# Gantry CNC router for whole boards

**Who needs it and why**
- Furniture and sign workshops that want to cut parts from a whole board in one setting.
- We are a young company. The first machines must be earning in customers' shops this year, so nothing may wait for dedicated tooling.

**What it must do**
- Reach 2,100 mm across, 2,800 mm along and 200 mm in height.
- Move at 200 mm/s across and along, and 50 mm/s up and down.
- Drive cutters with 2.25 kW at 18,000 rpm; shanks from 6 to 12 mm.
- Pass work 150 mm high under a cutter that projects 40 mm.
- Carry 300 kg, spread over the bed.
- Take 300 N sideways at the cutter, which may give way by 0.3 mm at most.
- Keep the head from sinking when the power fails.

**Where it works**
- Floor space of 3.2 x 4.2 m, including everything that moves.
- Bed surface no higher than 900 mm, so that boards slide on from a trolley.
- Mass up to 1,000 kg, for a hired forklift.
- 230 V single-phase mains, 3 kW.
- Wood and plastic dust all day. Fingers must not reach the drives.
- The control cabinet is a separate project. It stands at the machine's right, and its leads must unplug.

**Volume, cost and maker**
- 40 machines a year.
- Factory cost of 9,000 euros without the cabinet.
- The maker is a steel fabricator with a small machine shop. Its largest mill takes 1 m, and its panel saw takes boards up to 1,300 mm wide.

**Design reasoning**

**What the brief asks of the structure**

The hard case is 300 N at the cutter with the head at one end of the bridge. One side of the gantry then takes 300 x (1,050 + 1,120) / 2,240 = 291 N. The 0.3 mm limit governs the bridge, and the mill's 1 m limit means that no long beam can be machined.

**Layout: the board stands still**

1. **The gantry moves, not the table.** A table that travels 2,800 mm under a fixed bridge sweeps at least 5.6 m, and the floor space is 4.2 m. A moving gantry needs 3.73 m, measured with the gantry against its front buffers.

2. **The frame is hollow 80 x 80 x 4 tube, welded.** Filling its 30 m of main tubes with concrete would damp it, but adds 30 x 0.072² x 2,300 = 360 kg to an estimated 900 kg, over the limit. The bed's surface lies at 778 mm.

3. **The long rails lie under the upper frame tubes.** Each tube reaches out as far as the rail's outer side, so most chips that fall from the bed pass the rail. The gantry's feet run in the gap between this tube and the beam below.

4. **Rails are shimmed, not seated on machined beams.** Each long rail stands on two folded 5 mm channels, 1,690 mm long, and is packed true with foil against a dial gauge. This costs hours, but needs no large mill.

**A bridge with a slot**

5. **Two tubes of 160 x 80 x 4, 150 mm apart.** One large box would be stiffer, but the screw and cables would hang outside it in the dust. Here they run between the tubes, behind a rear cover and two folded strips.
   - Sideways bending at mid-span: 300 x 2,384³ / (48 x 210,000 x 12.5 million) = 0.03 mm.
   - Twist, with the cutter 437 mm below the bridge's middle, adds about 0.04 mm.
   - The frame's 80 x 80 tube would give 0.17 + 0.12 = 0.29 mm, leaving nothing for joints, uprights and slide.

**Moving 2,800 mm: rack and pinion on both sides**

6. **Racks, not a long screw.** A 25 mm screw with 25 mm lead must turn at 480 rpm for 200 mm/s. At 3.0 m between bearings it whirls at about 450 rpm.

7. **A 24:72 belt between motor and pinion.** A 4.5 N m stepper on the 18-tooth, module 2 pinion gives 4.5 / 0.018 = 250 N, less than the 291 N needed. Through the belt it gives 750 N, or 670 N after friction. We rate it at half, 335 N.

8. **A spring holds the pinion in mesh.** Motor, belt and pinion ride on a swing plate.
   - Its pivot lies at the height of the rack's pitch line, so the driving force does not turn the plate.
   - The teeth push apart with 670 x tan 20° = 244 N.
   - The spring gives 29 N/mm x 12 mm = 350 N, or 450 N at the pinion, less the plate's own weight.
   - Two 6203 bearings carry the overhung pinion. Drive and spring together load the pinion with about 800 N, so the nearer one sees 800 x (58 + 32) / 32 = 2.25 kN from the teeth, against a static rating of about 4.7 kN.

**Moving 2,100 mm: one screw inside the bridge**

9. **A 25 x 25 ball screw, driven directly.** Its root is 21.6 mm and its thread 2,465 mm long, so it whirls at 147 x 5,100 x 0.0054 / 2.465² = 670 rpm. It runs at 480 rpm; a 10 mm lead would need 1,200. The 8.5 N m motor gives about 1,900 N, rated at 960 N, against 300 N of cutting.

10. **Both bearing housings can shift.** The welded end plates are not machined, so M6 screws pass through 10 mm holes under heavy washers. Each housing is tightened with the carriage run up to it.

**A head that stays up**

11. **A 25 x 5 ball screw for height.** Slide, spindle and tool are estimated at 17 kg. They turn the screw back with 167 x 0.005 / 2π = 0.13 N m, which the motor's detent torque should hold. A 25 mm lead would give 0.66 N m and call for a brake. At 50 mm/s the screw turns at 600 rpm.

12. **The blocks ride on the slide.** The collet nut then always hangs 294 mm below the lower blocks. With the blocks 145 mm apart, 300 N at the tip of a cutter that projects 40 mm puts 300 x (334 + 145) / 145 = 990 N on the lower pair, against 17.8 kN for each block. Two ribs beside the spindle stiffen the 6 mm slide.

13. **Two knees carry the screw's thrust** from the top plate into the carriage plate. The motor can press with 9 kN if it runs against a stop.

**Bed, cables and covers**

14. **Six bearers of 80 x 80 x 2 under an 18 mm bed.** With 300 kg over 2,800 mm, the worst bearer, under the middle of the front board, takes 1.25 x 570 = 710 N and sees 710 x 2,100 / 8 / 11,700 = 16 MPa where its screw holes weaken it. The bed is in three boards. The middle one is 1,920 mm wide, beyond the panel saw, so the timber merchant cuts it. The screws are brass and come from below, to spare the cutters.

15. **Two keyed sockets at the lower right** take the cabinet's leads. Seven cables go through the long drag chain; those for the head go on through a smaller one inside the bridge.

16. **A cup under each pinion, a grille on the head.** Without them a hand could reach the mesh from below and the height screw from above.
   - The cup is folded from 2 mm sheet and welded to the drive box's floor, with which it comes off. It ends 3 mm short of rack and channel, and slots in its bottom let dust out.
   - The two channels under each long rail lie 50 mm apart. A folded cover, welded to the beam, closes this way to the pinion.
   - The grille is riveted to the shroud. Its 48 slots are 6 mm wide and open 250 cm² to the spindle's fan, whose ten 10 mm inlets have 8 cm².

**How it is made, at 40 a year**

- Frame and bridge: sawn tube, drilled and welded. Bars plug welded inside the 4 mm walls give screws a full diameter of thread.
- Plates, channels and covers: laser cut and folded, so there are no dies to wait for. The shroud's right wall is welded on, because a U 240 mm deep would meet the brake's ram.
- Bearing housings: turned, but for the height screw's lower one. That one, the nut housings and the knees: milled aluminium.
- Carriage and slide: only the rail and block seats are milled, 0.5 mm deep.
- Bought: rails, blocks, racks, screws, belts, motors, spindle with ER20 collet, drag chains.

**Order of assembly and service**

1. Weld, paint and level the frame.
2. Build each long guide on the bench with rail, rack, blocks and foot; bolt it on and hang its drive.
3. Stand the uprights on the feet and fit their lower gussets, lift on the bridge, square it and fit the upper gussets.
4. Fit the cross rails, carriage and cross screw.
5. Lower in the height drive, built on the bench, where its lock nut can still be reached. Fit slide and spindle.
6. Lay the gantry's cables and plug in its motors, then close the drive boxes, as the long chain hangs on the right one's floor. Fit the chains and thread the cables through them; fit the other covers and the bed; skim the bed flat.

For service, the floor of each drive box comes off downward, and the bridge's rear cover opens the screw and chain.

**Check against the brief**

- Reach 2,100 x 2,800 x 200 mm: met.
- Speeds: to be tested. The screws stay below whirling, but steppers lose torque with speed.
- Spindle and shanks: met, with a collet for each shank size. ER20 takes up to 13 mm; an 8 mm collet is fitted.
- Work 150 mm high: met. The upper gussets leave 166 mm, the raised cutter 173 mm.
- 300 kg on the bed: met, at 16 MPa in the bearers, whose steel yields at 235 MPa.
- 300 N with 0.3 mm: to be tested. The bridge takes less than 0.1 mm; uprights, joints and slide come on top.
- Head stays up: to be tested on the first motor.
- Floor space: met, 2.84 x 3.73 m of 3.2 x 4.2 m. Bed height: met, 778 mm of 900 mm.
- Mass: about 900 kg estimated, to be weighed.
- Leads that unplug: met, at the two keyed sockets.
- 230 V single-phase: not shown yet. The spindle is a 230 V motor and the axes run on 48 V, but inverter and supply belong to the cabinet, and have to be chosen there for single-phase mains.
- 3 kW: missed at full cutting power by our sum, to be measured. The spindle gives 2.25 kW at its shaft. At about 80% efficiency, and 95% for its inverter, it draws 2,250 / (0.80 x 0.95) = 2,960 W, so 40 W is left for four axis motors. Before release, the axis motors' draw must be measured and a spindle and inverter with smaller losses chosen, so that the axes too fit within the 3 kW; the model doesn't have them yet.
- Dust: sealed bearings and wipers; to be tested in use.
- Fingers: missed at the bridge's slot, which is 50 mm high, and at its left end box, which is open above and below, so that a hand can reach the lock nut turning with the cross screw. Missed also under the shroud: it has no floor, and an arm can pass the spindle and reach over the slide to the height screw. Belts and motors are covered, a cup closes each pinion's mesh with the rack, and a grille the head's top. Before release, the left end box needs a lid and a floor, the height screw a guard above the slide, and the slot a cover on both sides of the carriage's arm that leaves the bridge its full reach; the model doesn't have them yet. How the slot's cover gets past the arm has to be worked out: at the right end of the reach only 1,237 - 1,050 - 134 = 53 mm of slot is left for it to fold into.
- Cost: not costed; parts and working hours have to be priced before release. Steppers, racks, folded sheet and shimmed rails serve it.

Trade-offs that we accept: to hold the 9,000 euros there are no encoders, so lost steps go unseen until the next homing. The height axis has a switch only at its top. About 770 mm of bed lies behind the cutter's reach; the gantry's feet and rear stops take some 425 mm of that length.

design.py (build123d, millimetres) builds the pieces and their assembly, and ends with product, the parts list, where each made piece names the folder of its shop programs. Its other words: bodies: what moves as one, the first standing still; joins: how the copies of a body hold; joints: a tree, each at 0 in the pose drawn; stops: copies that meet at the end of a range; loops: pins that close a linkage; couples: gears, screws, belts and cables; springs: their two ends; cables: drawn only; order: each copy with the way it comes from, and how far; show: about six seconds of the product at work; carries: the load of its use; yearly: how many are made in a year; spec: the ratings, loads, sizes and flows of such a product; drives: what moves each axis; tools: tool points with their payload; unit: two parts of one bought reducer or screw; tolerances: datums, sizes and fits that matter, by piece. Part 1 of 5:

FILE: design.py
"""Gantry CNC router for 2100 x 2800 boards: welded tube base, rack-driven gantry, ball screws on X and Z."""
import cmath
import collections
import contextlib
import functools
import math

from build123d import *


UP, DOWN, LEFT, RIGHT, FRONT, REAR = (0, 0, 1), (0, 0, -1), (-1, 0, 0), (1, 0, 0), (0, -1, 0), (0, 1, 0)
SIDES = BOTH = (-1, 1)
ON_FLOOR = (Align.CENTER, Align.CENTER, Align.MIN)


def row(count, pitch):
    """Evenly spaced places about zero."""
    return [(k - (count - 1) / 2) * pitch for k in range(count)]


def grid(across, along):
    """The four corners of a rectangle about zero."""
    return [(a * across / 2, b * along / 2) for a in BOTH for b in BOTH]


def ring(diameter, angles):
    """Places on a bolt circle."""
    return [(diameter / 2 * math.cos(math.radians(a)), diameter / 2 * math.sin(math.radians(a))) for a in angles]


def belt_centres(belt_teeth, teeth_1, teeth_2):
    """The distance at which two pulleys take up an endless belt."""
    straight = (belt_teeth - (teeth_1 + teeth_2) / 2) * BELT_PITCH
    return (straight + math.sqrt(straight**2 - 2 * ((teeth_1 - teeth_2) * BELT_PITCH / math.pi) ** 2)) / 4


LEAD_IN = 0.5  # chamfer on bores, spigots and shaft ends
SKIN, SKIN_R = 1.5, 1.5  # covers: sheet, inside bend radius
EDGE_BREAK = 0.3  # on the cut edges of covers that are too large to tumble

# ---- Fasteners
CLEAR = {4: 4.5, 5: 5.5, 6: 6.6, 8: 9}  # ISO 273 medium
PITCH = {4: 0.7, 5: 0.8, 6: 1, 8: 1.25, 16: 2}
CAP_HEAD = {4: (7, 3), 5: (8.5, 4), 6: (10, 5), 8: (13, 6)}  # ISO 4762: diameter, key
BUTTON_HEAD = {4: (7.6, 2.2, 2.5), 5: (9.5, 2.75, 3), 6: (10.5, 3.3, 4), 8: (14, 4.4, 5)}  # ISO 7380: diameter, height, key
HEX_HEAD = {6: (10, 4), 8: (13, 5.3)}  # ISO 4017: across flats, height
SUNK_HEAD = 13.44  # ISO 10642 M6
NUT = {5: (8, 4.7), 6: (10, 5.2), 8: (13, 6.8), 12: (18, 6), 16: (24, 14.8)}  # ISO 4032, M12 x 1 to ISO 4035: across flats, height
WASHER = {5: (5.3, 10, 1), 6: (6.4, 12, 1.6)}  # ISO 7089
WIDE_WASHER, WIDE_HOLE = (6.4, 17, 3), 10  # DIN 7349 M6, over a hole in which the screw floats 2 each way
SPRING_WASHER = (6.1, 11.8, 1.6)  # DIN 127 M6
RIVET_NUT_D, RIVET_NUT_HEAD = 9, 10  # M6, for the 4 mm walls of tubes
RIVET_NUT_L, RIVET_NUT_THREAD = 13.5, 6.5  # as set
CLINCH_HOLE = 5.4  # for an M4 clinch nut
TAP_BAR_W, TAP_BAR_SHORT = 20, 10  # bars in the tubes give screws a diameter of thread
TAP_BAR_T = {5: 5, 8: 8}
PLUG_WELD = 10  # holes for welding these bars to the wall; the plugs that fill them, ground flush, are left out
STUD_L, STUD_FLANGE_D, STUD_FLANGE = 12, 14, 1  # M6 earthing stud; the lug lies on its flange
LUG_T, LUG_BARREL = 1, 5.6  # ring terminal M6, 4 to 6 mm2
LUG_NECK, LUG_L = 13, 26.5
CLIP_W, CLIP_T, CLIP_LINER = 12, 0.8, 1.5  # P-clip 6 x 12
CLIP_AXIS, CLIP_HOLE, CLIP_LEGS = 5.3, 12.5, 1.8
RIVET_D, RIVET_HOLE = 4, 4.2  # the hole has room for the powder
PIN_D, PIN_L = 6, 12  # ISO 8752
KEY_W, KEY_L = 5, 20  # DIN 6885 A
KEY_SEAT, KEY_HUB = 3, 2.3  # depth of the keyway in shaft and hub
SET_SCREW_L = 6  # ISO 4026 M5

# ---- Profile rail 20 and its block, ISO 12090
RAIL_W, RAIL_H, RAIL_WAIST = 20, 17.5, 14.6
RAIL_PITCH, RAIL_SINK = 60, 8.5
BLOCK_W, BLOCK_H, BLOCK_L = 44, 30, 77.5
BLOCK_STEEL = 50.5  # length without the end caps
BLOCK_GAP, BLOCK_PLAY = 4.6, 0.04  # under it, and round the rail, where its preloaded balls leave no play
BLOCK_HOLES, BLOCK_THREAD = grid(36, 32), 6
SKIM, SEAT_R = 0.5, 10  # depth and corners of the seats that are milled into carriage and slide

# ---- NEMA 34 steppers
MOTOR_W, MOTOR_PILOT = 86, 73
MOTOR_HOLES = grid(69.6, 69.6)
MOTOR_FLANGE, MOTOR_CAP, MOTOR_GLAND = 9, 20, 8
MOTOR_SHAFT_D, MOTOR_SHAFT_L = 14, 37
SHORT_MOTOR, LONG_MOTOR = 80, 118  # 4.5 and 8.5 N m

# ---- HTD 5M belts, bearings and fittings
BELT_PITCH, BELT_W = 5, 15
BELT_BACK, BELT_LAND, BELT_TOOTH = 1.2, 0.6, 1.9
PULLEY_L, PULLEY_HUB, PULLEY_FLANGE = 28, 8, 1.5
PULLEY_FACE = PULLEY_L - PULLEY_HUB - 2 * PULLEY_FLANGE
PULLEY_MID = PULLEY_HUB + PULLEY_FLANGE + PULLEY_FACE / 2
PINION_BEARING = (17, 40, 12)  # 6203
FLOAT_BEARING = (20, 42, 12)  # 6004
THRUST_BEARING = (20, 47, 14)  # 7204
WAVE_WASHER = (35, 41.6, 2)  # for a 6004, at its working height
SWITCH_D, SWITCH_L, SWITCH_GAP = 12, 30, 2  # inductive, M12 x 1; a short one lifts out under the upper frame tube
BUFFER_D, BUFFER_H, BUFFER_STUD = 20, 15, 10
GROMMET_WALL = 1.5

# ---- Pose and travel
GANTRY_Y, HEAD_X = 1140, -325
Y_RANGE, Z_RANGE = (-800, 2000), (-90, 110)
X_TRAVEL = 2100  # about the middle of the bridge
TRIP = 3  # from the end of travel to where a switch trips
OVERRUN = dict(X=10, Y=20, Z=5)  # and to a buffer; from full speed the axes brake in 4, 9 and 1

# ---- Base frame
TUBE, TUBE_WALL, VENT = 80, 4, 3  # wall and vent holes
FRAME_L, LOWER_W, UPPER_W = 3600, 2160, 2260
FRAME_BOTTOM, RAIL_BEAM_TOP, FRAME_TOP = 110, 595, 760
BAYS = 4
POST_X, MID_Y = (LOWER_W - TUBE) / 2, FRAME_L / 2
BAY_PITCH = (FRAME_L - TUBE) / BAYS
OPENING_Z = FRAME_BOTTOM + TUBE
SIDE_OPENING = (BAY_PITCH - TUBE, RAIL_BEAM_TOP - TUBE - OPENING_Z)
END_OPENING = (LOWER_W - 2 * TUBE, FRAME_TOP - TUBE - OPENING_Z)
BEARER_Y, BEARER_WALL = (570, 1100, 1580, 2060, 2540, 3020), 2
PROPPED_Y = BEARER_Y[1::3]  # these bearers stand on the rail beams
TIE_H, TIE_WALL = 40, 3
FOOT_INSET, FOOT_D, FOOT_DISC = 130, 84, 22
FOOT_NECK, FOOT_STUD = 42, 110
BUSH_D, BUSH_L = 25, 20
BUSH_FLANGE_D, BUSH_FLANGE = 35, 5
SIDE_SCREW = (320, 735)  # y and z, on the right upper tube's outer face

# ---- Panels and bed
PANEL_T, PANEL_GAP, PANEL_R = 1.2, 3, 10
PANEL_SCREW_INSET = 16
SIDE_PANEL_SCREWS, END_PANEL_SCREWS = row(3, 362), row(4, 632)
PANEL_BAR_W, PANEL_BAR_T = 25, 5
PANEL_BAR_DEPTH, PANEL_BAR_SHORT = 8, 40  # behind the frame's face, and shorter than the opening
NAMEPLATE, NAMEPLATE_T, NAMEPLATE_R = (530, 105), 2, 12
NAMEPLATE_Z, NAMEPLATE_HOLES = 108, grid(496, 74)
BED_W, BED_T = 2210, 18
BED_EDGES = (5, BEARER_Y[1], BEARER_Y[-1], 3680)  # three boards, which meet on bearers
BED_SCREW_X, BED_SCREW_ROWS = row(3, 880), row(2, 40)  # screwed from below
BED_SCREW_D = 4.8  # brass, which does a cutter no harm; within its reach the tips lie 7 under the face
BED_SCREW_L = {BEARER_WALL: 13, TUBE_WALL: 16}  # by the wall that they pass
BED_PILOT, BED_PILOT_DEPTH, BED_ACCESS = 3.5, 12.5, 14

# ---- Y guides
Y_RAIL_X, Y_RAIL_L = 1120, 3430
CHANNEL_L, CHANNEL_Y = 1690, row(2, 1740)
CHANNEL_T, CHANNEL_R = 5, 5
CHANNEL_IN, CHANNEL_OUT = 108, 33  # from the rail
CHANNEL_H, CHANNEL_LIP = 65, 32
JOINT_COVER, JOINT_COVER_R = (44, 3, 80), 5  # length, sheet and reach inward from the rail; it closes the gap between two channels
JOINT_COVER_PLAY = 2  # off the rack's back
CHANNEL_BOLT_IN, CHANNEL_BOLTS = 92, row(16, 96)
CHANNEL_PLUGS = row(8, 192)
CHANNEL_RAIL_SCREWS = row(28, RAIL_PITCH)
Y_RAIL_Z = RAIL_BEAM_TOP + CHANNEL_T
MODULE, RACK_W, RACK_TEETH = 2, 20, 523
RACK_STOCK, RACK_BUTT = 320, 0.2  # teeth of a 2 m length; a cut one is butted to it, between two screws, with this gap
RACK_X, RACK_START, RACK_PITCH_Z = Y_RAIL_X + CHANNEL_OUT, 135, 559
RACK_SCREWS, RACK_SCREW_Z, RACK_SINK = row(12, 130), 10, 5
RACK_PIN_HOLE, RACK_PIN_END = 5, 45
DOG_L, DOG_W, DOG_H = 50, 12, 18  # it stays under the switch from the trip to the stop
DOG_IN, DOG_SET, DOG_SCREWS = 32, 5, row(2, 30)  # it slides so far each way to square the gantry
Y_SWITCH_Y, Y_SWITCH_TIP = 60, Y_RAIL_Z + DOG_H + SWITCH_GAP
DOG_Y = [GANTRY_Y + Y_SWITCH_Y + end + s * (TRIP + DOG_L / 2) for s, end in zip(BOTH, Y_RANGE)]
Y_STOP_IN = 26  # the rear stop

# ---- Drag chains; the radius is that of the pins in the bend
X_CHAIN = dict(width=46, height=22, radius=30, pitch=33.3, links=40, wall=5, bar=3, spread=18, screw=4)
Y_CHAIN = dict(width=73, height=35, radius=100, pitch=62.5, links=30, wall=8, bar=5, spread=36, screw=6)
LINK_RIM, LINK_PLAY = 2, 0.1  # the stop faces outside a link's round laps, and the play of laps and pins
CHAIN_END, CHAIN_EAR = 44, 3  # end brackets: length and thickness of the ears
CHAIN_SCREW = 26  # from a bracket's pins to its screws

# ---- The Y chain's tray and the sockets
TRAY_L, TRAY_MID = 2420, 1690
TRAY_T, TRAY_R = 2, 4
TRAY_W, TRAY_WALLS = 105, (65, 40)  # the inner wall lies on the frame
TRAY_SCREWS, TRAY_SCREW_Z = row(5, 570), 52
TRAY_FLOOR, TRAY_NOTCH = FRAME_BOTTOM + TRAY_T, (220, 40)  # the notch clears the earth studs
Y_CHAIN_X, Y_CHAIN_FIXED, Y_CHAIN_MOVING = 1132, 1870, 96  # its ends
SOCKETS = {"Signal socket": dict(at=(1114, 540), length=73, holes=(40, 82), gland=20),  # size 10 B
           "Power socket": dict(at=(1150, 680), length=120, holes=(45, 132), gland=32)}  # size 24 B
SOCKET_W, SOCKET_H, SOCKET_BASE = 43, 56, 5
GLANDS = {20: (24, 7), 32: (36, 26)}  # thread x 1.5: across flats, bore
GLAND_THREAD, GLAND_L, GLAND_Z = 8, 28, 34
FRAME_EARTH_Y = (860, 910)  # two studs on the right lower tube

# ---- Gantry feet and drive boxes; x from the rail, y from the middle of the bridge
FOOT_T, FOOT_MID = 8, -50
FOOT_IN, FOOT_OUT = 65, 132
FOOT_Z = Y_RAIL_Z + BLOCK_H
FOOT_TOP = FOOT_Z + FOOT_T
FOOT_WINDOW, FOOT_WINDOW_X = (20, 52), 105  # cable way
CHEEK_H, CHEEK_DOG, CHEEK_DOG_W = 40, 9, 18  # its depth, also over the switch's dogs
CHEEK_GAP = 13  # each side of the rail, for the grease gun
Y_BLOCK_Y = [FOOT_MID + y for y in row(2, 200)]
Y_BUFFER = (-53, -13)
BOX_IN, BOX_OUT, BOX_W = 57, 300, 311
BOX_BOTTOM, BOX_LIP = 432, 24
BOX_PLAY = 0.5  # each side of foot and guard, for the paint; the screws draw the walls in
FOOT_W = BOX_W - 2 * (SKIN + BOX_PLAY)
BOX_SCREW_X, BOX_SCREW_Z = (76, 101), -16
LID_RIVET_INSET = 13
LID_RIVETS = [(x, s * (BOX_W / 2 - LID_RIVET_INSET)) for s in BOTH for x in (32, 90, 150)]  # from the box's outer wall
LID_RIVETS += [(LID_RIVET_INSET, y) for y in row(4, 82)]
GUARD_T, GUARD_LIP, GUARD_SLOT = 2, 30, 32  # it closes the box below and toward the rack
GUARD_IN, GUARD_OUT = 56, 296
GUARD_Z, GUARD_TOP = 451, FOOT_Z - 2
GUARD_SCREW_X, GUARD_SCREW_Z = (69, 91, 113), 461
GUARD_PORT, GUARD_PORT_X, GUARD_SLIT = (20, 70), 260, 10  # cable way
CHAIN_BRACKET_T, CHAIN_BRACKET_W, CHAIN_BRACKET_SCREWS = 6, 36, (71, 131)

# ---- Y drives; y and z from the pinion's axis
PINION_TEETH, PINION_W, BACKLASH = 18, 18, 0.1  # drawn with the backlash that the spring takes up
PINION_X, PINION_Y, PINION_Z = RACK_X + 2, 25, RACK_PITCH_Z - MODULE * PINION_TEETH / 2
PINION_HUB_D, PINION_HUB, SHAFT_TAIL = 28, 8, 3
PINION_GUARD, PINION_GUARD_GAP = (58, 34, 22), 3  # length, depth and flange; it ends so far off rack and channel
PINION_GUARD_FLOOR, PINION_GUARD_SLOT = -28, (36, 6)  # clear of a pinion that jumps the rack; the slots let dust out
PULLEY_SPACER, BEARING_SPACER = 7, 20
Y_TEETH, Y_BELT_TEETH = (72, 24), 100
Y_CENTRES = belt_centres(Y_BELT_TEETH, *Y_TEETH)
PINION_L = PINION_W + PINION_HUB
Y_PULLEY_X = PINION_X + PINION_L + PULLEY_L
TENSION = 2  # a motor slides so far each way
SWING_X, SWING_T, SWING_PLAY = 1212, 10, 0.1
SWING_FACE = SWING_X + SWING_T
SWING_ANGLE = 1.3  # the pinion can jump the rack in a crash
SWING_FOLLOW = 1.5  # free in the slots, so that the spring keeps it in mesh where the rack strays
SWING_OUTLINE = [(-212, -52), (68, -52), (68, 80), (38, 80), (20, 52), (-212, 52)]
PIVOT, GUIDES = (-197, 18), [(55, 57), (-197, -38)]
SHOULDER_D, SHOULDER_L, SHOULDER_THREAD = 10, 16, 13  # ISO 7379
PIVOT_BORE, GUIDE_SLOT = 10.03, 10.6
SWING_WASHER = (SHOULDER_D + 0.1, 24, SHOULDER_L - SWING_T - 2 * SWING_PLAY)  # faced to leave the play
HANGER_T, HANGER_NOTCH = 12, (16, 8)  # notches under the foot plate's threads
HANGER_LUG, HANGER_BAR = (-178, -52), 44
HANGER_ARCH = [(-75, HANGER_BAR), (-20, 64), (20, 64), (45, HANGER_BAR)]  # over belt and pulley
HANGER_EARTH = (-110, 70)
HOUSING_SPIGOT, HOUSING_D, HOUSING_LIP_D = 48, 50, 34
HOUSING_FLANGE_D, HOUSING_FLANGE, HOUSING_TAIL = 72, 8, 5
HOUSING_HOLES = ring(61, (45, 135, 225, 315))
BEARING_X = Y_PULLEY_X + PULLEY_SPACER
BEARING_STACK = 2 * PINION_BEARING[2] + BEARING_SPACER
SPRING_AT, SPRING_BOLT = (55, -10), 160
SPRING_D, SPRING_WIRE, SPRING_COILS = 22, 3.5, 8
SPRING_FITTED, SPRING_FREE = 49, 61
SPRING_CUP = dict(bore=CLEAR[8], head_d=24, head=4, pilot_d=14.5, pilot=4)

# ---- Spring brackets and the buffers' blocks
ANGLE_T, ANGLE_W = 5, 26
ANGLE_BASE, ANGLE_H, ANGLE_SCREWS = 52, 38, (22, 40)
SPRING_HOLE_Z, SPRING_HOLE = 20, 12
STOP_L, STOP_W, STOP_H = 52, 20, 35
STOP_SCREWS, STOP_HOLE_Z = (20, 42), 25

# ---- Bridge; z from the middle between the X rails
BRIDGE_Z, BRIDGE_L, BRIDGE_H = 1215, 2480, 310
BEAM_D, BEAM_H, BEAM_WALL = 160, 80, 4
BEAM_Z, BEAM_GAP = (BRIDGE_H - BEAM_H) / 2, BRIDGE_H / 2 - BEAM_H
X_RAIL_L, X_RAIL_Z, X_RAIL_SCREWS = 2440, 120, row(41, RAIL_PITCH)
X_RAIL_PLUGS = row(14, 3 * RAIL_PITCH)
RAIL_STOP = dict(bore=CLEAR[5], head_d=15, head=2, pilot_d=9.2, pilot=RAIL_SINK + 0.3)
COVER_L, COVER_FRONT, COVER_BOTTOM = 2474, -70, -147
COVER_SCREW_X = [s * x for x in (385, 1130) for s in SIDES]
COVER_TOP_Y, COVER_REAR_Z = -52, -133  # its two rows of screws
STRIP_Z, STRIP_SCREW_Z = (107, 72, 48, 25), 89
STRIP_STEP, STRIP_R = 14, 6
END_T, END_R, END_FLANGE = 6, 8, 40
END_H, END_FRONT, END_REAR = 336, -118, 110
END_BOX_L, END_BOX_START, END_BOX_LIP = (108, 177), 6, 24  # from the beams' ends
END_BOX_SCREW_X, END_BOX_SCREW_Z = 24, row(2, 208)
BEAM_PORT, CHAIN_PORT = 50, (170, 42)  # cable ways
END_PORT, END_PORT_Z = (44, 100), -115
SEAT_BAR_L, BEAM_EARTH = 200, (110, 62)
X_SCREW_Y, X_SCREW_Z = -13, -32
X_SWITCH_Y, X_STOP_Y = -44, -60.5
X_CHAIN_Y, X_CHAIN_MOVING = 51, -45  # its ends
HUB_BODY, HUB_Z, HUB_HOLES = (18, 110, 30), 95, row(2, 96)  # the switches' junction box
HUB_SOCKETS, HUB_SOCKET = row(6, 14), 10
HUB_OUTLET = (15, 14)  # M12, 8 poles, for the trunk cable

# ---- Uprights
UPRIGHT_X, UPRIGHT_W, UPRIGHT_LIP = 1147, 90, 27
UPRIGHT_T, UPRIGHT_R = 4, 4
UPRIGHT_H, UPRIGHT_MID = BRIDGE_Z - BRIDGE_H / 2 - FOOT_TOP, UPRIGHT_X + UPRIGHT_W / 2
UPRIGHT_SLOT, UPRIGHT_SLOT_Z = (44, 18), 118
SIDE_COVER, SIDE_COVER_SLOT = (146, 404), (24, 46)
SIDE_COVER_SCREWS = [(y, z) for y in row(2, 124) for z in (50, 362)]
CLEAT_T, CLEAT_R = 8, 10
CLEAT_W, CLEAT_LEG, CLEAT_BOLTS = 62, 46, row(2, 34)
CLEAT_HOLE, CLEAT_PIN = 30, 18
SEAT_Y = 43  # the two rows of screws of cleats and upper gussets
CLEAT_Y = BEAM_D / 2 - UPRIGHT_T
GUSSET_T, GUSSET_R = 4, 4
UPPER_GUSSET = dict(leg=116, start=28, flange=46, holes=(52, 96), inset=27)
LOWER_GUSSET = dict(leg=112, start=45, flange=42, holes=(64, 95), inset=25)
UPPER_GUSSET_Y, LOWER_GUSSET_X = SEAT_Y + UPPER_GUSSET["inset"], 1229
ARROW_PLATE, ARROW_PLATE_Z, ARROW_PLATE_HOLES = (144, 56), 207, grid(126, 38)
ARROW, ARROW_ENDS = (10, 24, 20), (16, 60)  # shaft, head's width and length; tail and tip on the plate

# ---- Ball screws and their bearings
SCREW_D, JOURNAL_D, DRIVE_END_D = 25, 20, 17
X_LEAD, X_STARTS, X_BALL = 25, 2, 4
Z_LEAD, Z_BALL = 5, 3.2
BALL_RISE = 0.3  # the balls' centres over the screw's skin
FIXED_END, LOCK_THREAD = 45, 14
FLOAT_END, X_DRIVE_END = 15.5, 22
X_NUT = dict(body=47, length=57, flange_d=74, flange=12, flats=56, holes=ring(60, (30, 150, 210, 330)))
Z_NUT = dict(body=40, length=51, flange_d=62, flange=10, flats=48, holes=ring(51, (0, 45, 135, 180, 225, 315)))  # DIN 69051
NUT_ROOM = 0.5  # a nut finds its screw's axis before it is tightened
THRUST_D, THRUST_LIP, THRUST_LIP_D = 76, 4, 40
THRUST_HOLES = ring(62, (45, 135, 225, 315))
THRUST_PAIR, THRUST_SPACER = 2 * THRUST_BEARING[2], 5
THRUST_SHIM = (37, 47, 0.5)  # DIN 988, picked to clamp the pair
THRUST_CAP, THRUST_JACKS = 6, ring(62, (0, 90, 180, 270))  # four set screws in the end plate square the X screw's housing
LOCK_NUT = (32, 9)
MOUNT_D, MOUNT_L, MOUNT_PILOT = 115, 48, 3
MOUNT_SPIGOT_D, MOUNT_SPIGOT = 76, 36
MOUNT_HOLES = ring(98, (35, 145, 215, 325))
MOUNT_ROOM, MOUNT_SEAT, MOUNT_KEY_HOLE = 46, 18, 12
COUPLING_D, COUPLING_L, COUPLING_HUB = 40, 50, 19
COUPLING_X = 1231
COUPLING_SCREWS = [(DRIVE_END_D, 9), (MOTOR_SHAFT_D, COUPLING_L - 9)]  # the shaft under each, and its place
END_FACE = BRIDGE_L / 2 + END_T
X_THREAD_START, X_THREAD_END = -END_FACE - THRUST_CAP, END_FACE - MOUNT_SPIGOT + 3
X_HOUSING_L, X_HOUSING_Y, X_HOUSING_Z = 60, (-61, 38), (-30, 29)  # about the screw's axis
X_HOUSING_SCREWS = [(x, y) for x in (-18, 3) for y in (-45, 31)]
X_SWITCH_X, X_SWITCH_TIP = (X_TRAVEL + X_HOUSING_L) / 2 + TRIP, X_SCREW_Z + X_HOUSING_Z[0] - SWITCH_GAP

# ---- Head covers; from the back of the carriage plate, level with the middle of the bridge
HEAD_Y = SKIM - BEAM_D / 2 - BLOCK_H
HEAD_W, HEAD_TOP, HEAD_LIP = 240, 484, 20
SHROUD_D, SHROUD_BOTTOM, SHROUD_SCREW_Z = 240, -186, (3, 261)
SHROUD_STUB = 12  # so deep a U meets the brake's ram, so the right wall is welded on here
REAR_BOX_D, REAR_BOX_BOTTOM, REAR_BOX_LAP = 96, 216, 14
BACKING, BACKING_Z, BACKING_RIVETS = (190, 212), 24, grid(164, 188)
GRILLE, GRILLE_Y = (232, 328), -72  # on the head's top
GRILLE_SLOT, GRILLE_SLOTS = (88, 6), (100, 12, 2, 24)  # too narrow for fingers; their pitches and numbers
GRILLE_RIVET_INSET, GRILLE_RIVET_Y = 11, (40, 130, 220)  # from the shroud's sides and from its front
CROSS_Z, CROSS_L = 48, 116  # the axes' arrows, cut through

# ---- Carriage and Z drive
PLATE_T, CARRIAGE_W = 12, HEAD_W - 2 * SKIN
CARRIAGE_BOTTOM, CARRIAGE_TOP, CARRIAGE_NOTCH = -185, 415, (84, 40)
TOP_PLATE_W, TOP_PLATE_Y = CARRIAGE_W - 2 * SKIN, (-86, 92)
TOP_PLATE_SCREWS = [s * x for x in (58, 92) for s in SIDES]
KNEE_X, KNEE_T, KNEE_D, KNEE_H = 57, 20, 50, 95  # two knees carry the Z screw's thrust from top plate to carriage
KNEE_TOP_SCREWS, KNEE_REAR_SCREWS = (13, 39), (35, 80)  # from a knee's back, and from its top
CABLE_NOTCH, CABLE_NOTCH_Z = (29, 15), 16  # wholly under the slot strip's edge
MOTOR_PORT, MOTOR_PORT_AT = 34, (88, 308)
CLIP_AT, CLIP_RISE = (111, 230), 55  # it holds the spindle cable, which stands so high before it arches
BLOCK_X, Z_BLOCK_Z, RISER_H = 78, (-40, 105), 31
Z_RAIL_L, Z_RAIL_MID, Z_RAIL_SCREWS = 460, 45, row(8, RAIL_PITCH)
X_BLOCK_SEAT, RISER_SEAT = (CARRIAGE_W + 2 * SEAT_R, BLOCK_W + 4), (Z_RAIL_L + 2 * SEAT_R, RAIL_W + 2)
RISER_Y = SKIM - PLATE_T
ARM_W, ARM_L, ARM_TAPER = 130, 180, (30, 90)
ARM_WING, ARM_WING_Y = 134, (74, 100)
ARM_CLIPS = {"Z": (99.8, 62, -1), "spindle": (CLIP_AT[0], 46, 1)}  # the cable's x, the clip's y, and the side of its screw
ARM_EARTH = (36, 44)
ARM_SCREWS = [s * x for x in (20, 52) for s in SIDES]
ARM_Z = X_SCREW_Z + X_HOUSING_Z[1]
CHAIN_RISER = (20, 30, 16)
Z_SCREW_Y, Z_TEETH, Z_BELT_TEETH = -40, 30, 64
Z_CENTRES = belt_centres(Z_BELT_TEETH, Z_TEETH, Z_TEETH)
Z_HOUSING_W, Z_HOUSING_H, Z_HOUSING_REAR = 108, 45, 24
Z_HOUSING_TOP, Z_HOUSING_SCREWS = 130, grid(60, 24)
Z_STOP_X, Z_SWITCH = 44, (40, Z_HOUSING_TOP + Z_RANGE[1] + TRIP)
Z_SWITCH_TIP = Z_SCREW_Y + Z_HOUSING_REAR + SWITCH_GAP
BELT_COVER_W, BELT_COVER_H, BELT_COVER_Y = 92, 39, (-72, 88)
BELT_COVER_SCREW, BELT_COVER_FOOT = (58, 16), 24
TAIL_W, TAIL_H, TAIL_FRONT = Z_HOUSING_W, 44, 25  # the screw's lower bearing block
TAIL_SEAT, TAIL_LIP_D, TAIL_SCREWS = 18, 34, grid(64, 24)
TAIL_TOP = Z_HOUSING_TOP - Z_HOUSING_H + Z_RANGE[0] - OVERRUN["Z"] - BUFFER_H
Z_THREAD_END = TAIL_TOP - TAIL_SEAT + WAVE_WASHER[2] + FLOAT_BEARING[2]

# ---- Slide and spindle
SLIDE_Y, SLIDE_Z = RISER_Y - RISER_H - BLOCK_H, (-245, 150)
SLIDE_W, SLIDE_FLANGE = 228, 32
SLIDE_T, SLIDE_R = 6, 6
SLIDE_HOLE, SLIDE_HOLES = 6, [(x, 13) for x in row(2, 170)]  # from its lower edge
SLIDE_SEAT, SLIDE_WEB = (202, 64), SLIDE_T - SKIM
RIB_X, RIB_D, RIB_FULL = 49, 60, -110  # beside the spindle, at full depth down to its upper screws
RIB_TOE, RIB_CLIP_Z = (25, SHROUD_BOTTOM), 135
SPINDLE_BODY, SPINDLE_RIBS = (82, 93, 200), row(7, 10)
SPINDLE_CAP, SPINDLE_NOSE = 10, (73, 40)
SPINDLE_SHAFT_D, SPINDLE_SHAFT_L = 24, 38
SPINDLE_FLATS, COLLET_NUT = 21, (28, 19)  # ER20 slim, M24 x 1
SPINDLE_PLATE, SPINDLE_PLATE_Z = (40, 16, 0.5), 22  # its rating plate
SPINDLE_FAN, SPINDLE_PLUG = 45, (24, 34)
SPINDLE_HOLES = [(x, z) for x in row(2, 50) for z in (35, 145)]  # with Z down a key reaches all four
SPINDLE_Y = SLIDE_Y - SLIDE_WEB - SPINDLE_BODY[1] / 2


# ======== Features that many pieces share

def aim(point, z, x=None):
    """A place with its z axis, and if it matters its x axis, along given directions."""
    return Plane(origin=point, z_dir=z, x_dir=x).location


def drill(diameter, depth, way, points):
    """Round holes from the given points along one direction, in the part that is being built."""
    with Locations(*[aim(p, way) for p in points]):
        Cylinder(diameter / 2, depth, align=ON_FLOOR, mode=Mode.SUBTRACT)


def tap_blind(size, depth, way, points):
    """Blind threads, with the core hole three pitches deeper."""
    drill(size, depth, way, points)
    drill(size - PITCH[size], depth + 3 * PITCH[size], way, points)


def rivet_nut_holes(wall, way, points):
    """Countersunk, so that the nuts' heads lie flush."""
    with Locations(*[aim(p, -Vector(way)) for p in points]):
        CounterSinkHole(RIVET_NUT_D / 2, RIVET_NUT_HEAD / 2, wall, 90)


def at_z(z, points):
    return [(x, y, z) for x, y in points]


def bent(points, thickness, radius):
    """The section of folded sheet: one face follows the points, and the metal lies to their left."""
    points = [Vector(p) for p in points]
    ways = [(b - a).normalized() for a, b in zip(points, points[1:])]
    lefts = [Vector(-w.Y, w.X) for w in ways]
    mitres = [lefts[0], *[(a + b) / (1 + a.dot(b)) for a, b in zip(lefts, lefts[1:])], lefts[-1]]
    others = [p + m * thickness for p, m in zip(points, mitres)]
    with BuildSketch(mode=Mode.PRIVATE) as section:
        Polygon(*points, *others[::-1], align=None)
        for k in range(1, len(points) - 1):
            outside, inside = (points[k], others[k]) if ways[k - 1].cross(ways[k]).Z > 0 else (others[k], points[k])
            fillet(section.vertices().sort_by_distance(outside)[0], radius + thickness)
            fillet(section.vertices().sort_by_distance(inside)[0], radius)
    return section.sketch


def deburred(sheet, thickness=SKIN):
    """A sheet piece with the edges of its outline broken, all but the short ones in the corners' reliefs."""
    def across(face):
        return any(abs(edge.length - thickness) < 1e-4 for edge in face.edges().filter_by(GeomType.LINE))

    with BuildPart() as part:
        add(sheet)
        cut = {edge for face in part.faces().filter_by(across) for edge in face.edges() if edge.length > 5 * thickness}
        skin = [edge for face in part.faces().filter_by(across, reverse=True) for edge in face.outer_wire().edges()]
        chamfer([edge for edge in skin if edge in cut], EDGE_BREAK)
    return part.part


def turned(*outline):
    """A round body about z from its (radius, z) outline."""
    with BuildPart(mode=Mode.PRIVATE) as body:
        with BuildSketch(Plane.XZ):
            Polygon(*outline, align=None)
        revolve(axis=Axis.Z)
    return body.part


def sleeve(bore, outside, length):
    with BuildPart() as part:
        Cylinder(outside / 2, length, align=ON_FLOOR)
        drill(bore, length, UP, [(0, 0, 0)])
    return part.part


def stepped_bush(bore, head_d, head, pilot_d, pilot):
    """The screw bears on its head, at z = 0."""
    end = head + pilot
    return turned((bore / 2, 0), (head_d / 2, 0), (head_d / 2, head), (pilot_d / 2, head), (pilot_d / 2, end - LEAD_IN),
                  (pilot_d / 2 - LEAD_IN, end), (bore / 2, end))


def tube(length, width=TUBE, height=TUBE, wall=TUBE_WALL, mitred=False, vented=False):
    """Hollow section to EN 10219 along x; a mitred one is longest at -y, and one that is welded shut has a vent at +y."""
    with BuildPart() as part:
        with BuildSketch(Plane.YZ):
            RectangleRounded(width, height, 2 * wall)
            RectangleRounded(width - 2 * wall, height - 2 * wall, wall, mode=Mode.SUBTRACT)
        extrude(amount=length / 2, both=True)
        if mitred:
            for s in BOTH:
                split(bisect_by=Plane(origin=(s * (length - width) / 2, 0, 0), z_dir=(-s, -1, 0)))
        if vented:
            drill(VENT, wall, FRONT, [(0, width / 2, 0)])
    return part.part


def tapping_bar(length, size, places):
    """Along x; it lies with z = 0 on a tube's wall, and is plug welded to it all along before it is tapped."""
    with BuildPart() as bar:
        Box(length, TAP_BAR_W, TAP_BAR_T[size], align=ON_FLOOR)
        drill(size, TAP_BAR_T[size], UP, [(x, 0, 0) for x in places])
    return bar.part


HOOD_CORNER = SKIN + SKIN_R
HOOD_SEAM = HOOD_CORNER + 0.5


def top_lip(height, lip, start, end, mitre_start, mitre_end):
    """The turned-in top of a wall that stands on y = 0."""
    with BuildPart(mode=Mode.PRIVATE) as piece:
        with BuildSketch(Plane.YZ.offset(start)):
            add(bent([(lip, height), (0, height), (0, height - 2 * HOOD_CORNER)], SKIN, SKIN_R))
        extrude(amount=end - start)
        with BuildSketch():
            if mitre_start:
                Polygon((start, HOOD_CORNER), (start + lip - HOOD_CORNER, lip), (start, lip), align=None)
            if mitre_end:
                Polygon((end, HOOD_CORNER), (end, lip), (end - lip + HOOD_CORNER, lip), align=None)
        extrude(amount=height, mode=Mode.SUBTRACT)
    return piece.part


def right_lip(width, height, lip, depth):
    return Pos(width / 2, 0) * Rot(0, 0, 90) * top_lip(height, lip, HOOD_SEAM, depth, True, False)


def hood(width, depth, height, lip, lip_depth, stub=None):
    """A three-sided cover: its middle wall stands on y = 0, and mitred lips turn in at the top. The right wall may be a stub."""
    with BuildPart() as cover:
        with BuildSketch():
            add(bent([(-width / 2, depth), (-width / 2, 0), (width / 2, 0), (width / 2, stub or depth)], SKIN, SKIN_R))
        extrude(amount=height - HOOD_CORNER)
        add(top_lip(height, lip, HOOD_SEAM - width / 2, width / 2 - HOOD_SEAM, True, True))
        add(Pos(-width / 2, 0) * Rot(0, 0, -90) * top_lip(height, lip, -lip_depth, -HOOD_SEAM, False, True))
        if not stub:
            add(right_lip(width, height, lip, lip_depth))
    return cover.part


def open_slots(width, depth, reach, heights):
    """Screw slots that open at the free edges of a hood's side walls."""
    with BuildSketch(Plane.YZ, mode=Mode.PRIVATE) as slots:
        with Locations(*[(depth, z) for z in heights]):
            SlotCenterToCenter(2 * reach, CLEAR[6])
    extrude(slots.sketch, amount=width, both=True, mode=Mode.SUBTRACT)


def arrow(tail, tip):
    """A direction arrow along x."""
    shaft, head, point = ARROW
    with BuildSketch(mode=Mode.PRIVATE) as shape:
        Polygon((tail, -shaft / 2), (tip - point, -shaft / 2), (tip - point, -head / 2), (tip, 0), (tip - point, head / 2),
                (tip - point, shaft / 2), (tail, shaft / 2), align=None)
    return shape.sketch


def key_seat(shaft_d, z):
    """A closed keyway in a shaft along z, on its +x side."""
    with BuildSketch(Plane.YZ.offset(shaft_d / 2 - KEY_SEAT), mode=Mode.PRIVATE) as seat:
        with Locations((0, z)):
            SlotOverall(KEY_L, KEY_W, rotation=90)
    extrude(seat.sketch, amount=KEY_SEAT, mode=Mode.SUBTRACT)


def motor_seat():
    """The pilot hole and screw slots that let a motor slide along x to tighten its belt."""
    with BuildSketch(mode=Mode.PRIVATE) as seat:
        SlotCenterToCenter(2 * TENSION, MOTOR_PILOT + 0.4)
        with Locations(*MOTOR_HOLES):
            SlotCenterToCenter(2 * TENSION, CLEAR[6])
    return seat.sketch


# ======== Base

def make_lower_long_tube():
    with BuildPart() as part:
        add(tube(FRAME_L, mitred=True))
        drill(BUSH_D, TUBE_WALL, UP, [(s * (MID_Y - FOOT_INSET), 0, -TUBE / 2) for s in BOTH])
    return part.part


def make_right_lower_tube():
    with BuildPart() as part:
        add(make_lower_long_tube())
        rivet_nut_holes(TUBE_WALL, REAR, [(TRAY_MID - MID_Y + x, -TUBE / 2, TRAY_SCREW_Z - TUBE / 2) for x in TRAY_SCREWS])
    return part.part


def make_lower_end_tube():
    return tube(LOWER_W, mitred=True)


def make_upper_long_tube():
    return tube(FRAME_L, mitred=True)


def make_right_upper_tube():
    with BuildPart() as part:
        add(make_upper_long_tube())
        drill(5, TUBE_WALL, REAR, [(SIDE_SCREW[0] - MID_Y, -TUBE / 2, SIDE_SCREW[1] - FRAME_TOP + TUBE / 2)])
    return part.part


def bed_screw_holes(wall, rows):
    """Screw holes in a tube's upper wall, over holes for the driver in the lower one."""
    places = [(x, y) for x in BED_SCREW_X for y in rows]
    drill(CLEAR[5], wall, DOWN, at_z(TUBE / 2, places))
    drill(BED_ACCESS, wall, UP, at_z(-TUBE / 2, places))


def make_upper_end_tube():
    with BuildPart() as part:
        add(tube(UPPER_W, mitred=True))
        bed_screw_holes(TUBE_WALL, [0])
    return part.part


def make_corner_post():
    return tube(END_OPENING[1], vented=True)


def make_side_post():
    return tube(SIDE_OPENING[1], vented=True)


RAIL_BEAM_L, CHANNEL_BOLT_Y = FRAME_L - 2 * TUBE, POST_X - Y_RAIL_X + CHANNEL_BOLT_IN
RAIL_BEAM_BOLTS = [mid + x for mid in CHANNEL_Y for x in CHANNEL_BOLTS]
CHANNEL_BAR_L = RAIL_BEAM_L - 2 * TAP_BAR_SHORT


def make_rail_beam():
    with BuildPart() as part:
        add(tube(RAIL_BEAM_L))
        drill(CLEAR[8], TUBE_WALL, DOWN, [(x, CHANNEL_BOLT_Y, TUBE / 2) for x in RAIL_BEAM_BOLTS])
        drill(PLUG_WELD, TUBE_WALL, DOWN, [(mid + x, CHANNEL_BOLT_Y, TUBE / 2) for mid in CHANNEL_Y for x in CHANNEL_PLUGS])
    return part.part


def make_channel_bar():
    return tapping_bar(CHANNEL_BAR_L, 8, RAIL_BEAM_BOLTS)


def make_bed_bearer():
    with BuildPart() as part:
        add(tube(UPPER_W - 2 * TUBE, wall=BEARER_WALL))
        bed_screw_holes(BEARER_WALL, BED_SCREW_ROWS)
    return part.part


def make_cross_tie():
    return tube(END_OPENING[0], TUBE, TIE_H, TIE_WALL, vented=True)


def make_bearer_prop():
    return tube(FRAME_TOP - RAIL_BEAM_TOP, TUBE, TIE_H, TIE_WALL, vented=True)


def make_foot_bush():
    with BuildPart() as bush:
        add(turned((0, -BUSH_FLANGE), (BUSH_FLANGE_D / 2, -BUSH_FLANGE), (BUSH_FLANGE_D / 2, 0), (BUSH_D / 2 - 0.1, 0),
                   (BUSH_D / 2 - 0.1, BUSH_L - 1), (BUSH_D / 2 - 1.1, BUSH_L), (0, BUSH_L)))
        drill(16, BUSH_L + BUSH_FLANGE, DOWN, [(0, 0, BUSH_L)])
    return bush.part


def panel_bar(opening, screws):
    """A flat bar along the top or bottom of a frame opening; its edge y = 0 is welded to the tube."""
    with BuildPart() as bar:
        Box(opening[0] - PANEL_BAR_SHORT, PANEL_BAR_W, PANEL_BAR_T, align=(Align.CENTER, Align.MIN, Align.MAX))
        drill(5, PANEL_BAR_T, DOWN, [(x, PANEL_SCREW_INSET, 0) for x in screws])
    return bar.part


def make_side_panel_bar():
    return panel_bar(SIDE_OPENING, SIDE_PANEL_SCREWS)


def make_end_panel_bar():
    return panel_bar(END_OPENING, END_PANEL_SCREWS)


def panel_holes(opening, screws):
    return [(x, s * (opening[1] / 2 - PANEL_SCREW_INSET)) for s in BOTH for x in screws]


def panel(opening, screws):
    with BuildPart() as sheet:
        with BuildSketch():
            RectangleRounded(opening[0] - 2 * PANEL_GAP, opening[1] - 2 * PANEL_GAP, PANEL_R)
        extrude(amount=PANEL_T)
        drill(CLEAR[6], PANEL_T, UP, at_z(0, panel_holes(opening, screws)))
    return sheet.part


def make_side_panel():
    return panel(SIDE_OPENING, SIDE_PANEL_SCREWS)


def make_rear_panel():
    return panel(END_OPENING, END_PANEL_SCREWS)


def make_front_panel():
    with BuildPart() as sheet:
        add(panel(END_OPENING, END_PANEL_SCREWS))
        drill(RIVET_HOLE, PANEL_T, UP, [(x, NAMEPLATE_Z + y, 0) for x, y in NAMEPLATE_HOLES])
    return sheet.part


def nameplate_sheet():
    with BuildPart() as plate:
        with BuildSketch():
            RectangleRounded(*NAMEPLATE, NAMEPLATE_R)
        extrude(amount=NAMEPLATE_T)
        drill(RIVET_HOLE, NAMEPLATE_T, UP, at_z(0, NAMEPLATE_HOLES))
    return plate.part


def make_nameplate():
    return deburred(nameplate_sheet(), NAMEPLATE_T)


BED_SCREWS = [(x, y + dy, BEARER_WALL) for y in BEARER_Y for dy in BED_SCREW_ROWS for x in BED_SCREW_X] + [(x, y, TUBE_WALL)
        for y in (TUBE / 2, FRAME_L - TUBE / 2) for x in BED_SCREW_X]


def bed_board(start, end):
    with BuildPart() as board:
        Box(BED_W, end - start, BED_T, align=(Align.CENTER, Align.MIN, Align.MIN))
        drill(BED_PILOT, BED_PILOT_DEPTH, UP, [(x, y - start, 0) for x, y, _ in BED_SCREWS if start < y < end])
    return board.part


def make_front_board():
    return bed_board(*BED_EDGES[0:2])


def make_middle_board():
    return bed_board(*BED_EDGES[1:3])


def make_rear_board():
    return bed_board(*BED_EDGES[2:4])


Y_STOPS = (TUBE - (GANTRY_Y + FOOT_MID - FOOT_W / 2 - BUFFER_H), Y_RANGE[1] + OVERRUN["Y"])  # the front stop is the corner post
Y_STOP_Y = GANTRY_Y + Y_STOPS[1] + FOOT_MID + FOOT_W / 2 + BUFFER_H


def make_rail_channel():
    """Along x, with the rail's line at the origin and the rack's face at -y."""
    with BuildPart() as channel:
        with BuildSketch(Plane.YZ):
            add(bent([(CHANNEL_IN, 0), (-CHANNEL_OUT, 0), (-CHANNEL_OUT, -CHANNEL_H), (CHANNEL_LIP - CHANNEL_OUT, -CHANNEL_H)],
                     CHANNEL_T, CHANNEL_R))
        extrude(amount=CHANNEL_L / 2, both=True)
        drill(CLEAR[8] + 1, CHANNEL_T, DOWN, [(x, CHANNEL_BOLT_IN, 0) for x in CHANNEL_BOLTS])
        drill(5, CHANNEL_T, DOWN, [(x, 0, 0) for x in CHANNEL_RAIL_SCREWS])
        with BuildSketch():
            with Locations(*[(s * (DOG_Y[0] - MID_Y - CHANNEL_Y[0]) + x, DOG_IN) for s in BOTH for x in DOG_SCREWS]):
                SlotCenterToCenter(2 * DOG_SET, CLEAR[5])
        extrude(amount=-CHANNEL_T, mode=Mode.SUBTRACT)
        drill(CLEAR[6], CHANNEL_T, DOWN, [(s * (Y_STOP_Y + x - MID_Y - CHANNEL_Y[1]), Y_STOP_IN, 0) for s in BOTH for x in STOP_SCREWS])
        drill(5, CHANNEL_T, REAR, [(x, -CHANNEL_OUT, RACK_PITCH_Z + RACK_SCREW_Z - Y_RAIL_Z) for x in RACK_SCREWS])
    return channel.part


def make_joint_cover():
    """It carries the channels' outline across the gap between them, clear of rail and rack; it is welded on the rail beam at z = 0."""
    length, sheet, reach = JOINT_COVER
    out, low = JOINT_COVER_PLAY - CHANNEL_OUT, CHANNEL_T - CHANNEL_H
    with BuildPart() as cover:
        with BuildSketch(Plane.YZ):
            add(bent([(reach, sheet), (out, sheet), (out, low), (CHANNEL_LIP - CHANNEL_OUT, low)], sheet, JOINT_COVER_R))
        extrude(amount=length / 2, both=True)
    return cover.part


def make_switch_dog():
    """Along x; it is screwed down on z = 0 from below."""
    with BuildPart() as dog:
        Box(DOG_L, DOG_W, DOG_H, align=ON_FLOOR)
        tap_blind(5, 10, UP, [(x, 0, 0) for x in DOG_SCREWS])
    return dog.part


TRAY_X = LOWER_W / 2
SOCKET_SCREWS = [(s["at"][0] + x - TRAY_X, s["at"][1] + y - TRAY_MID) for s in SOCKETS.values() for x, y in grid(*s["holes"])]
Y_ANCHOR_SCREWS = [(Y_CHAIN_X - TRAY_X + x, Y_CHAIN_FIXED - CHAIN_SCREW - TRAY_MID) for x in row(2, Y_CHAIN["spread"])]

def tray_sheet():
    """A channel along y; its inner wall, at x = 0, lies on the right lower tube."""
    inner, outer = TRAY_WALLS
    with BuildPart() as tray:
        with BuildSketch(Plane.XZ):
            add(bent([(0, inner), (0, 0), (TRAY_W, 0), (TRAY_W, outer)], TRAY_T, TRAY_R))
        extrude(amount=TRAY_L / 2, both=True)
        with BuildSketch(Plane.YZ):
            with Locations((sum(FRAME_EARTH_Y) / 2 - TRAY_MID, inner)):
                RectangleRounded(TRAY_NOTCH[0], 2 * TRAY_NOTCH[1], 8)
        extrude(amount=TRAY_T, mode=Mode.SUBTRACT)
        drill(CLEAR[6] + 1, TRAY_T, RIGHT, [(0, y, TRAY_SCREW_Z) for y in TRAY_SCREWS])
        drill(CLEAR[5], TRAY_T, UP, at_z(0, SOCKET_SCREWS))
        drill(CLEAR[6], TRAY_T, UP, at_z(0, Y_ANCHOR_SCREWS))
    return tray.part


def make_chain_tray():
    return deburred(tray_sheet(), TRAY_T)


# ======== Gantry feet and Y drives

FOOT_BLOCK_SCREWS = [(x, mid + y) for mid in Y_BLOCK_Y for y, x in BLOCK_HOLES]
CLEAT_SCREWS = [(UPRIGHT_MID + x, s * SEAT_Y) for s in BOTH for x in CLEAT_BOLTS]
LOWER_GUSSET_SCREWS = [(LOWER_GUSSET_X - LOWER_GUSSET["inset"], -BEAM_D / 2 - y) for y in LOWER_GUSSET["holes"]]
SPRING_X, SPRING_Y = SWING_FACE + SPRING_HOLE_Z, PINION_Y + SPRING_AT[0]


def foot_plate_sheet():
    with BuildPart() as plate:
        with BuildSketch():
            with Locations((-FOOT_IN, FOOT_MID)):
                Rectangle(FOOT_IN + FOOT_OUT, FOOT_W, align=(Align.MIN, Align.CENTER))
            with Locations((FOOT_WINDOW_X, 0)):
                SlotOverall(*FOOT_WINDOW[::-1], rotation=90, mode=Mode.SUBTRACT)
        extrude(amount=FOOT_T / 2, both=True)
        drill(CLEAR[5], FOOT_T, DOWN, at_z(FOOT_T / 2, FOOT_BLOCK_SCREWS))
        drill(8, FOOT_T, DOWN, [(x - Y_RAIL_X, y, FOOT_T / 2) for x, y in CLEAT_SCREWS + LOWER_GUSSET_SCREWS + [(SPRING_X, SPRING_Y)]])
        drill(SWITCH_D, FOOT_T, DOWN, [(-DOG_IN, Y_SWITCH_Y, FOOT_T / 2)])
    return plate.part


def make_foot_plate():
    return deburred(foot_plate_sheet(), FOOT_T)


def make_foot_cheek():
    """It stiffens the foot plate's edge outside the rail, and carries the drive box."""
    low = BLOCK_GAP - BLOCK_H
    with BuildPart() as cheek:
        with BuildSketch(Plane.XZ):
            Polygon((CHEEK_GAP, 0), (CHEEK_GAP, low), (CHANNEL_OUT + 5, low), (BOX_IN, -CHEEK_H), (FOOT_OUT, -CHEEK_H),
                    (FOOT_OUT, 0), align=None)
        extrude(amount=FOOT_T / 2, both=True)
        drill(8, FOOT_T, REAR, [(x, -FOOT_T / 2, BOX_SCREW_Z) for x in BOX_SCREW_X])
    return cheek.part


def make_buffer_tab():
    """Inside the rail, stepped over the dogs: the front one carries a buffer, the rear one meets one."""
    low, dog = BLOCK_GAP - BLOCK_H, -DOG_IN - CHEEK_DOG_W / 2
    with BuildPart() as tab:
        with BuildSketch(Plane.XZ):
            Polygon((-FOOT_IN, 0), (-FOOT_IN, low), (dog, low), (dog, -CHEEK_DOG), (-CHEEK_GAP, -CHEEK_DOG), (-CHEEK_GAP, 0), align=None)
        extrude(amount=FOOT_T / 2, both=True)
        drill(6, FOOT_T, REAR, [(Y_BUFFER[0], -FOOT_T / 2, Y_BUFFER[1])])
    return tab.part


def make_drive_hanger():
    front, rear = [FOOT_MID + s * (FOOT_W / 2 - FOOT_T) - PINION_Y for s in BOTH]
    top, (lug, low) = FOOT_Z - PINION_Z, HANGER_LUG
    with BuildPart() as hanger:
        with BuildSketch(Plane.YZ) as outline:
            Polygon((front, low), HANGER_LUG, (lug, HANGER_BAR), *HANGER_ARCH, (rear, HANGER_BAR), (rear, top), (front, top), align=None)
            fillet(outline.vertices().filter_by(lambda v: v.X == lug), 8)
            with Locations(*[(y - PINION_Y, top) for _, y in CLEAT_SCREWS[::2] + LOWER_GUSSET_SCREWS]):
                RectangleRounded(HANGER_NOTCH[0], 2 * HANGER_NOTCH[1], 3, mode=Mode.SUBTRACT)
        extrude(amount=HANGER_T / 2, both=True)
        drill(8, HANGER_T, RIGHT, [(-HANGER_T / 2, *p) for p in (PIVOT, *GUIDES)])
    return hanger.part


def guide_slot(at):
    """Its upper end stops the swing when the pinion jumps; its lower end stays free, so that the spring's force goes into the rack."""
    arm = Vector(at) - Vector(PIVOT)
    way, swing = Vector(-arm.Y, arm.X).normalized(), arm.length * math.radians(SWING_ANGLE)
    with BuildSketch(mode=Mode.PRIVATE) as slot:
        with Locations(Vector(at) + way * (swing - SWING_FOLLOW) / 2):
            SlotOverall(swing + SWING_FOLLOW + SHOULDER_D, GUIDE_SLOT, rotation=math.degrees(math.atan2(way.Y, way.X)))
    return slot.sketch


def make_swing_plate():
    with BuildPart() as plate:
        with BuildSketch(Plane.YZ) as outline:
            Polygon(*SWING_OUTLINE, align=None)
            fillet(outline.vertices(), 8)
            with Locations((-Y_CENTRES, 0)):
                add(motor_seat(), mode=Mode.SUBTRACT)
            for at in GUIDES:
                add(guide_slot(at), mode=Mode.SUBTRACT)
        extrude(amount=SWING_T / 2, both=True)
        face = -SWING_T / 2
        drill(HOUSING_SPIGOT, SWING_T, RIGHT, [(face, 0, 0)])
        drill(PIVOT_BORE, SWING_T, RIGHT, [(face, *PIVOT)])
        drill(5, SWING_T, RIGHT, [(face, *p) for p in HOUSING_HOLES])
        drill(6, SWING_T, RIGHT, [(face, SPRING_AT[0], SPRING_AT[1] + z) for z in ANGLE_SCREWS])
    return plate.part


def make_swing_washer():
    return sleeve(*SWING_WASHER)


HOUSING_SEAT = BEARING_X - SWING_FACE
HOUSING_END = HOUSING_SEAT + BEARING_STACK + HOUSING_TAIL
BORE_GROOVE = (42.5, 1.85)  # DIN 472, 40 x 1.75


def make_pinion_housing():
    """Its flange seats on the swing plate at z = 0."""
    spigot, nose, bore = HOUSING_SPIGOT / 2 - 0.02, 1 - SWING_T, PINION_BEARING[1] / 2
    groove = HOUSING_SEAT + BEARING_STACK
    with BuildPart() as housing:
        add(turned((HOUSING_LIP_D / 2, nose), (spigot - LEAD_IN, nose), (spigot, nose + LEAD_IN), (spigot, 0), (HOUSING_FLANGE_D / 2, 0),
                   (HOUSING_FLANGE_D / 2, HOUSING_FLANGE),
                   (HOUSING_D / 2, HOUSING_FLANGE), (HOUSING_D / 2, HOUSING_END - LEAD_IN), (HOUSING_D / 2 - LEAD_IN, HOUSING_END),
                   (bore + LEAD_IN, HOUSING_END), (bore, HOUSING_END - LEAD_IN),
                   (bore, HOUSING_SEAT), (HOUSING_LIP_D / 2, HOUSING_SEAT)))
        drill(*BORE_GROOVE, UP, [(0, 0, groove)])
        drill(CLEAR[5], HOUSING_FLANGE, UP, at_z(0, HOUSING_HOLES))
    return housing.part


SHAFT_GROOVE = (16.2, 1.1)  # DIN 471, 17 x 1
SHAFT_GROOVE_Z = BEARING_X + BEARING_STACK - PINION_X + 0.1
SHAFT_L = SHAFT_GROOVE_Z + SHAFT_GROOVE[1] + SHAFT_TAIL
SHAFT_KEY_Z = (PINION_L / 2, PINION_L + PULLEY_L / 2)  # under pinion and pulley


def make_pinion_shaft():
    with BuildPart() as shaft:
        Cylinder(PINION_BEARING[0] / 2, SHAFT_L, align=ON_FLOOR)
        chamfer(shaft.edges().filter_by(GeomType.CIRCLE), LEAD_IN)
        with Locations((0, 0, SHAFT_GROOVE_Z)):
            add(sleeve(SHAFT_GROOVE[0], PINION_HUB_D, SHAFT_GROOVE[1]), mode=Mode.SUBTRACT)
        for z in SHAFT_KEY_Z:
            key_seat(PINION_BEARING[0], z)
    return shaft.part


PULLEY_SPACER_RING = (PINION_BEARING[0] + 0.1, 23, PULLEY_SPACER)
BEARING_SPACER_RING = (*PULLEY_SPACER_RING[:2], BEARING_SPACER)
THRUST_SPACER_RING = (JOURNAL_D + 0.1, 28, THRUST_SPACER)


def make_pulley_spacer():
    return sleeve(*PULLEY_SPACER_RING)


def make_bearing_spacer():
    """Between the inner rings: with the far one backed, the shaft is pressed in without loading the balls."""
    return sleeve(*BEARING_SPACER_RING)


def make_spring_bracket():
    """It is screwed down on z = 0; its standing leg faces -x."""
    with BuildPart() as bracket:
        with BuildSketch(Plane.XZ):
            add(bent([(0, ANGLE_H), (0, 0), (ANGLE_BASE, 0)], ANGLE_T, ANGLE_T))
        extrude(amount=ANGLE_W / 2, both=True)
        drill(CLEAR[6], ANGLE_T, UP, [(x, 0, 0) for x in ANGLE_SCREWS])
        drill(SPRING_HOLE, ANGLE_T, RIGHT, [(0, 0, SPRING_HOLE_Z)])
    return bracket.part


def make_stop_block():
    """It is screwed down on z = 0; its buffer faces -x."""
    with BuildPart() as block:
        Box(STOP_L, STOP_W, STOP_H, align=(Align.MIN, Align.CENTER, Align.MIN))
        drill(CLEAR[6], STOP_H, UP, [(x, 0, 0) for x in STOP_SCREWS])
        tap_blind(6, BUFFER_STUD + 1, RIGHT, [(0, 0, STOP_HOLE_Z)])
    return block.part


def make_mesh_spring():
    return sleeve(SPRING_D - 2 * SPRING_WIRE, SPRING_D, SPRING_FITTED)


def make_spring_cup():
    return stepped_bush(**SPRING_CUP)


BOX_H, LID_L = FOOT_TOP - SKIN - BOX_BOTTOM, BOX_OUT - FOOT_OUT - 1


def drive_box_sheet():
    with BuildPart() as box:
        add(hood(BOX_W, BOX_OUT - BOX_IN, BOX_H, BOX_LIP, LID_L))
        fillet(box.edges().filter_by(Axis.X).group_by(Axis.Z)[0].group_by(Axis.Y)[-1], 10)
        drill(CLEAR[8], BOX_W, RIGHT, [(-BOX_W / 2, BOX_OUT - x, FOOT_Z + BOX_SCREW_Z - BOX_BOTTOM) for x in BOX_SCREW_X])
        drill(CLEAR[4], BOX_W, RIGHT, [(-BOX_W / 2, BOX_OUT - x, GUARD_SCREW_Z - BOX_BOTTOM) for x in GUARD_SCREW_X])
        drill(RIVET_HOLE, SKIN, DOWN, [(x, y, BOX_H) for y, x in LID_RIVETS])
    return box.part


def make_drive_box():
    return deburred(drive_box_sheet())


def lid_sheet():
    with BuildPart() as lid:
        with BuildSketch() as outline:
            Rectangle(BOX_W, LID_L, align=(Align.CENTER, Align.MIN))
            fillet(outline.vertices(), 3)
        extrude(amount=SKIN)
        drill(RIVET_HOLE, SKIN, UP, [(x, y, 0) for y, x in LID_RIVETS])
    return lid.part


def make_drive_box_lid():
    return deburred(lid_sheet())


CHAIN_BRACKET_Y = Y_CHAIN_MOVING - CHAIN_SCREW - FOOT_MID
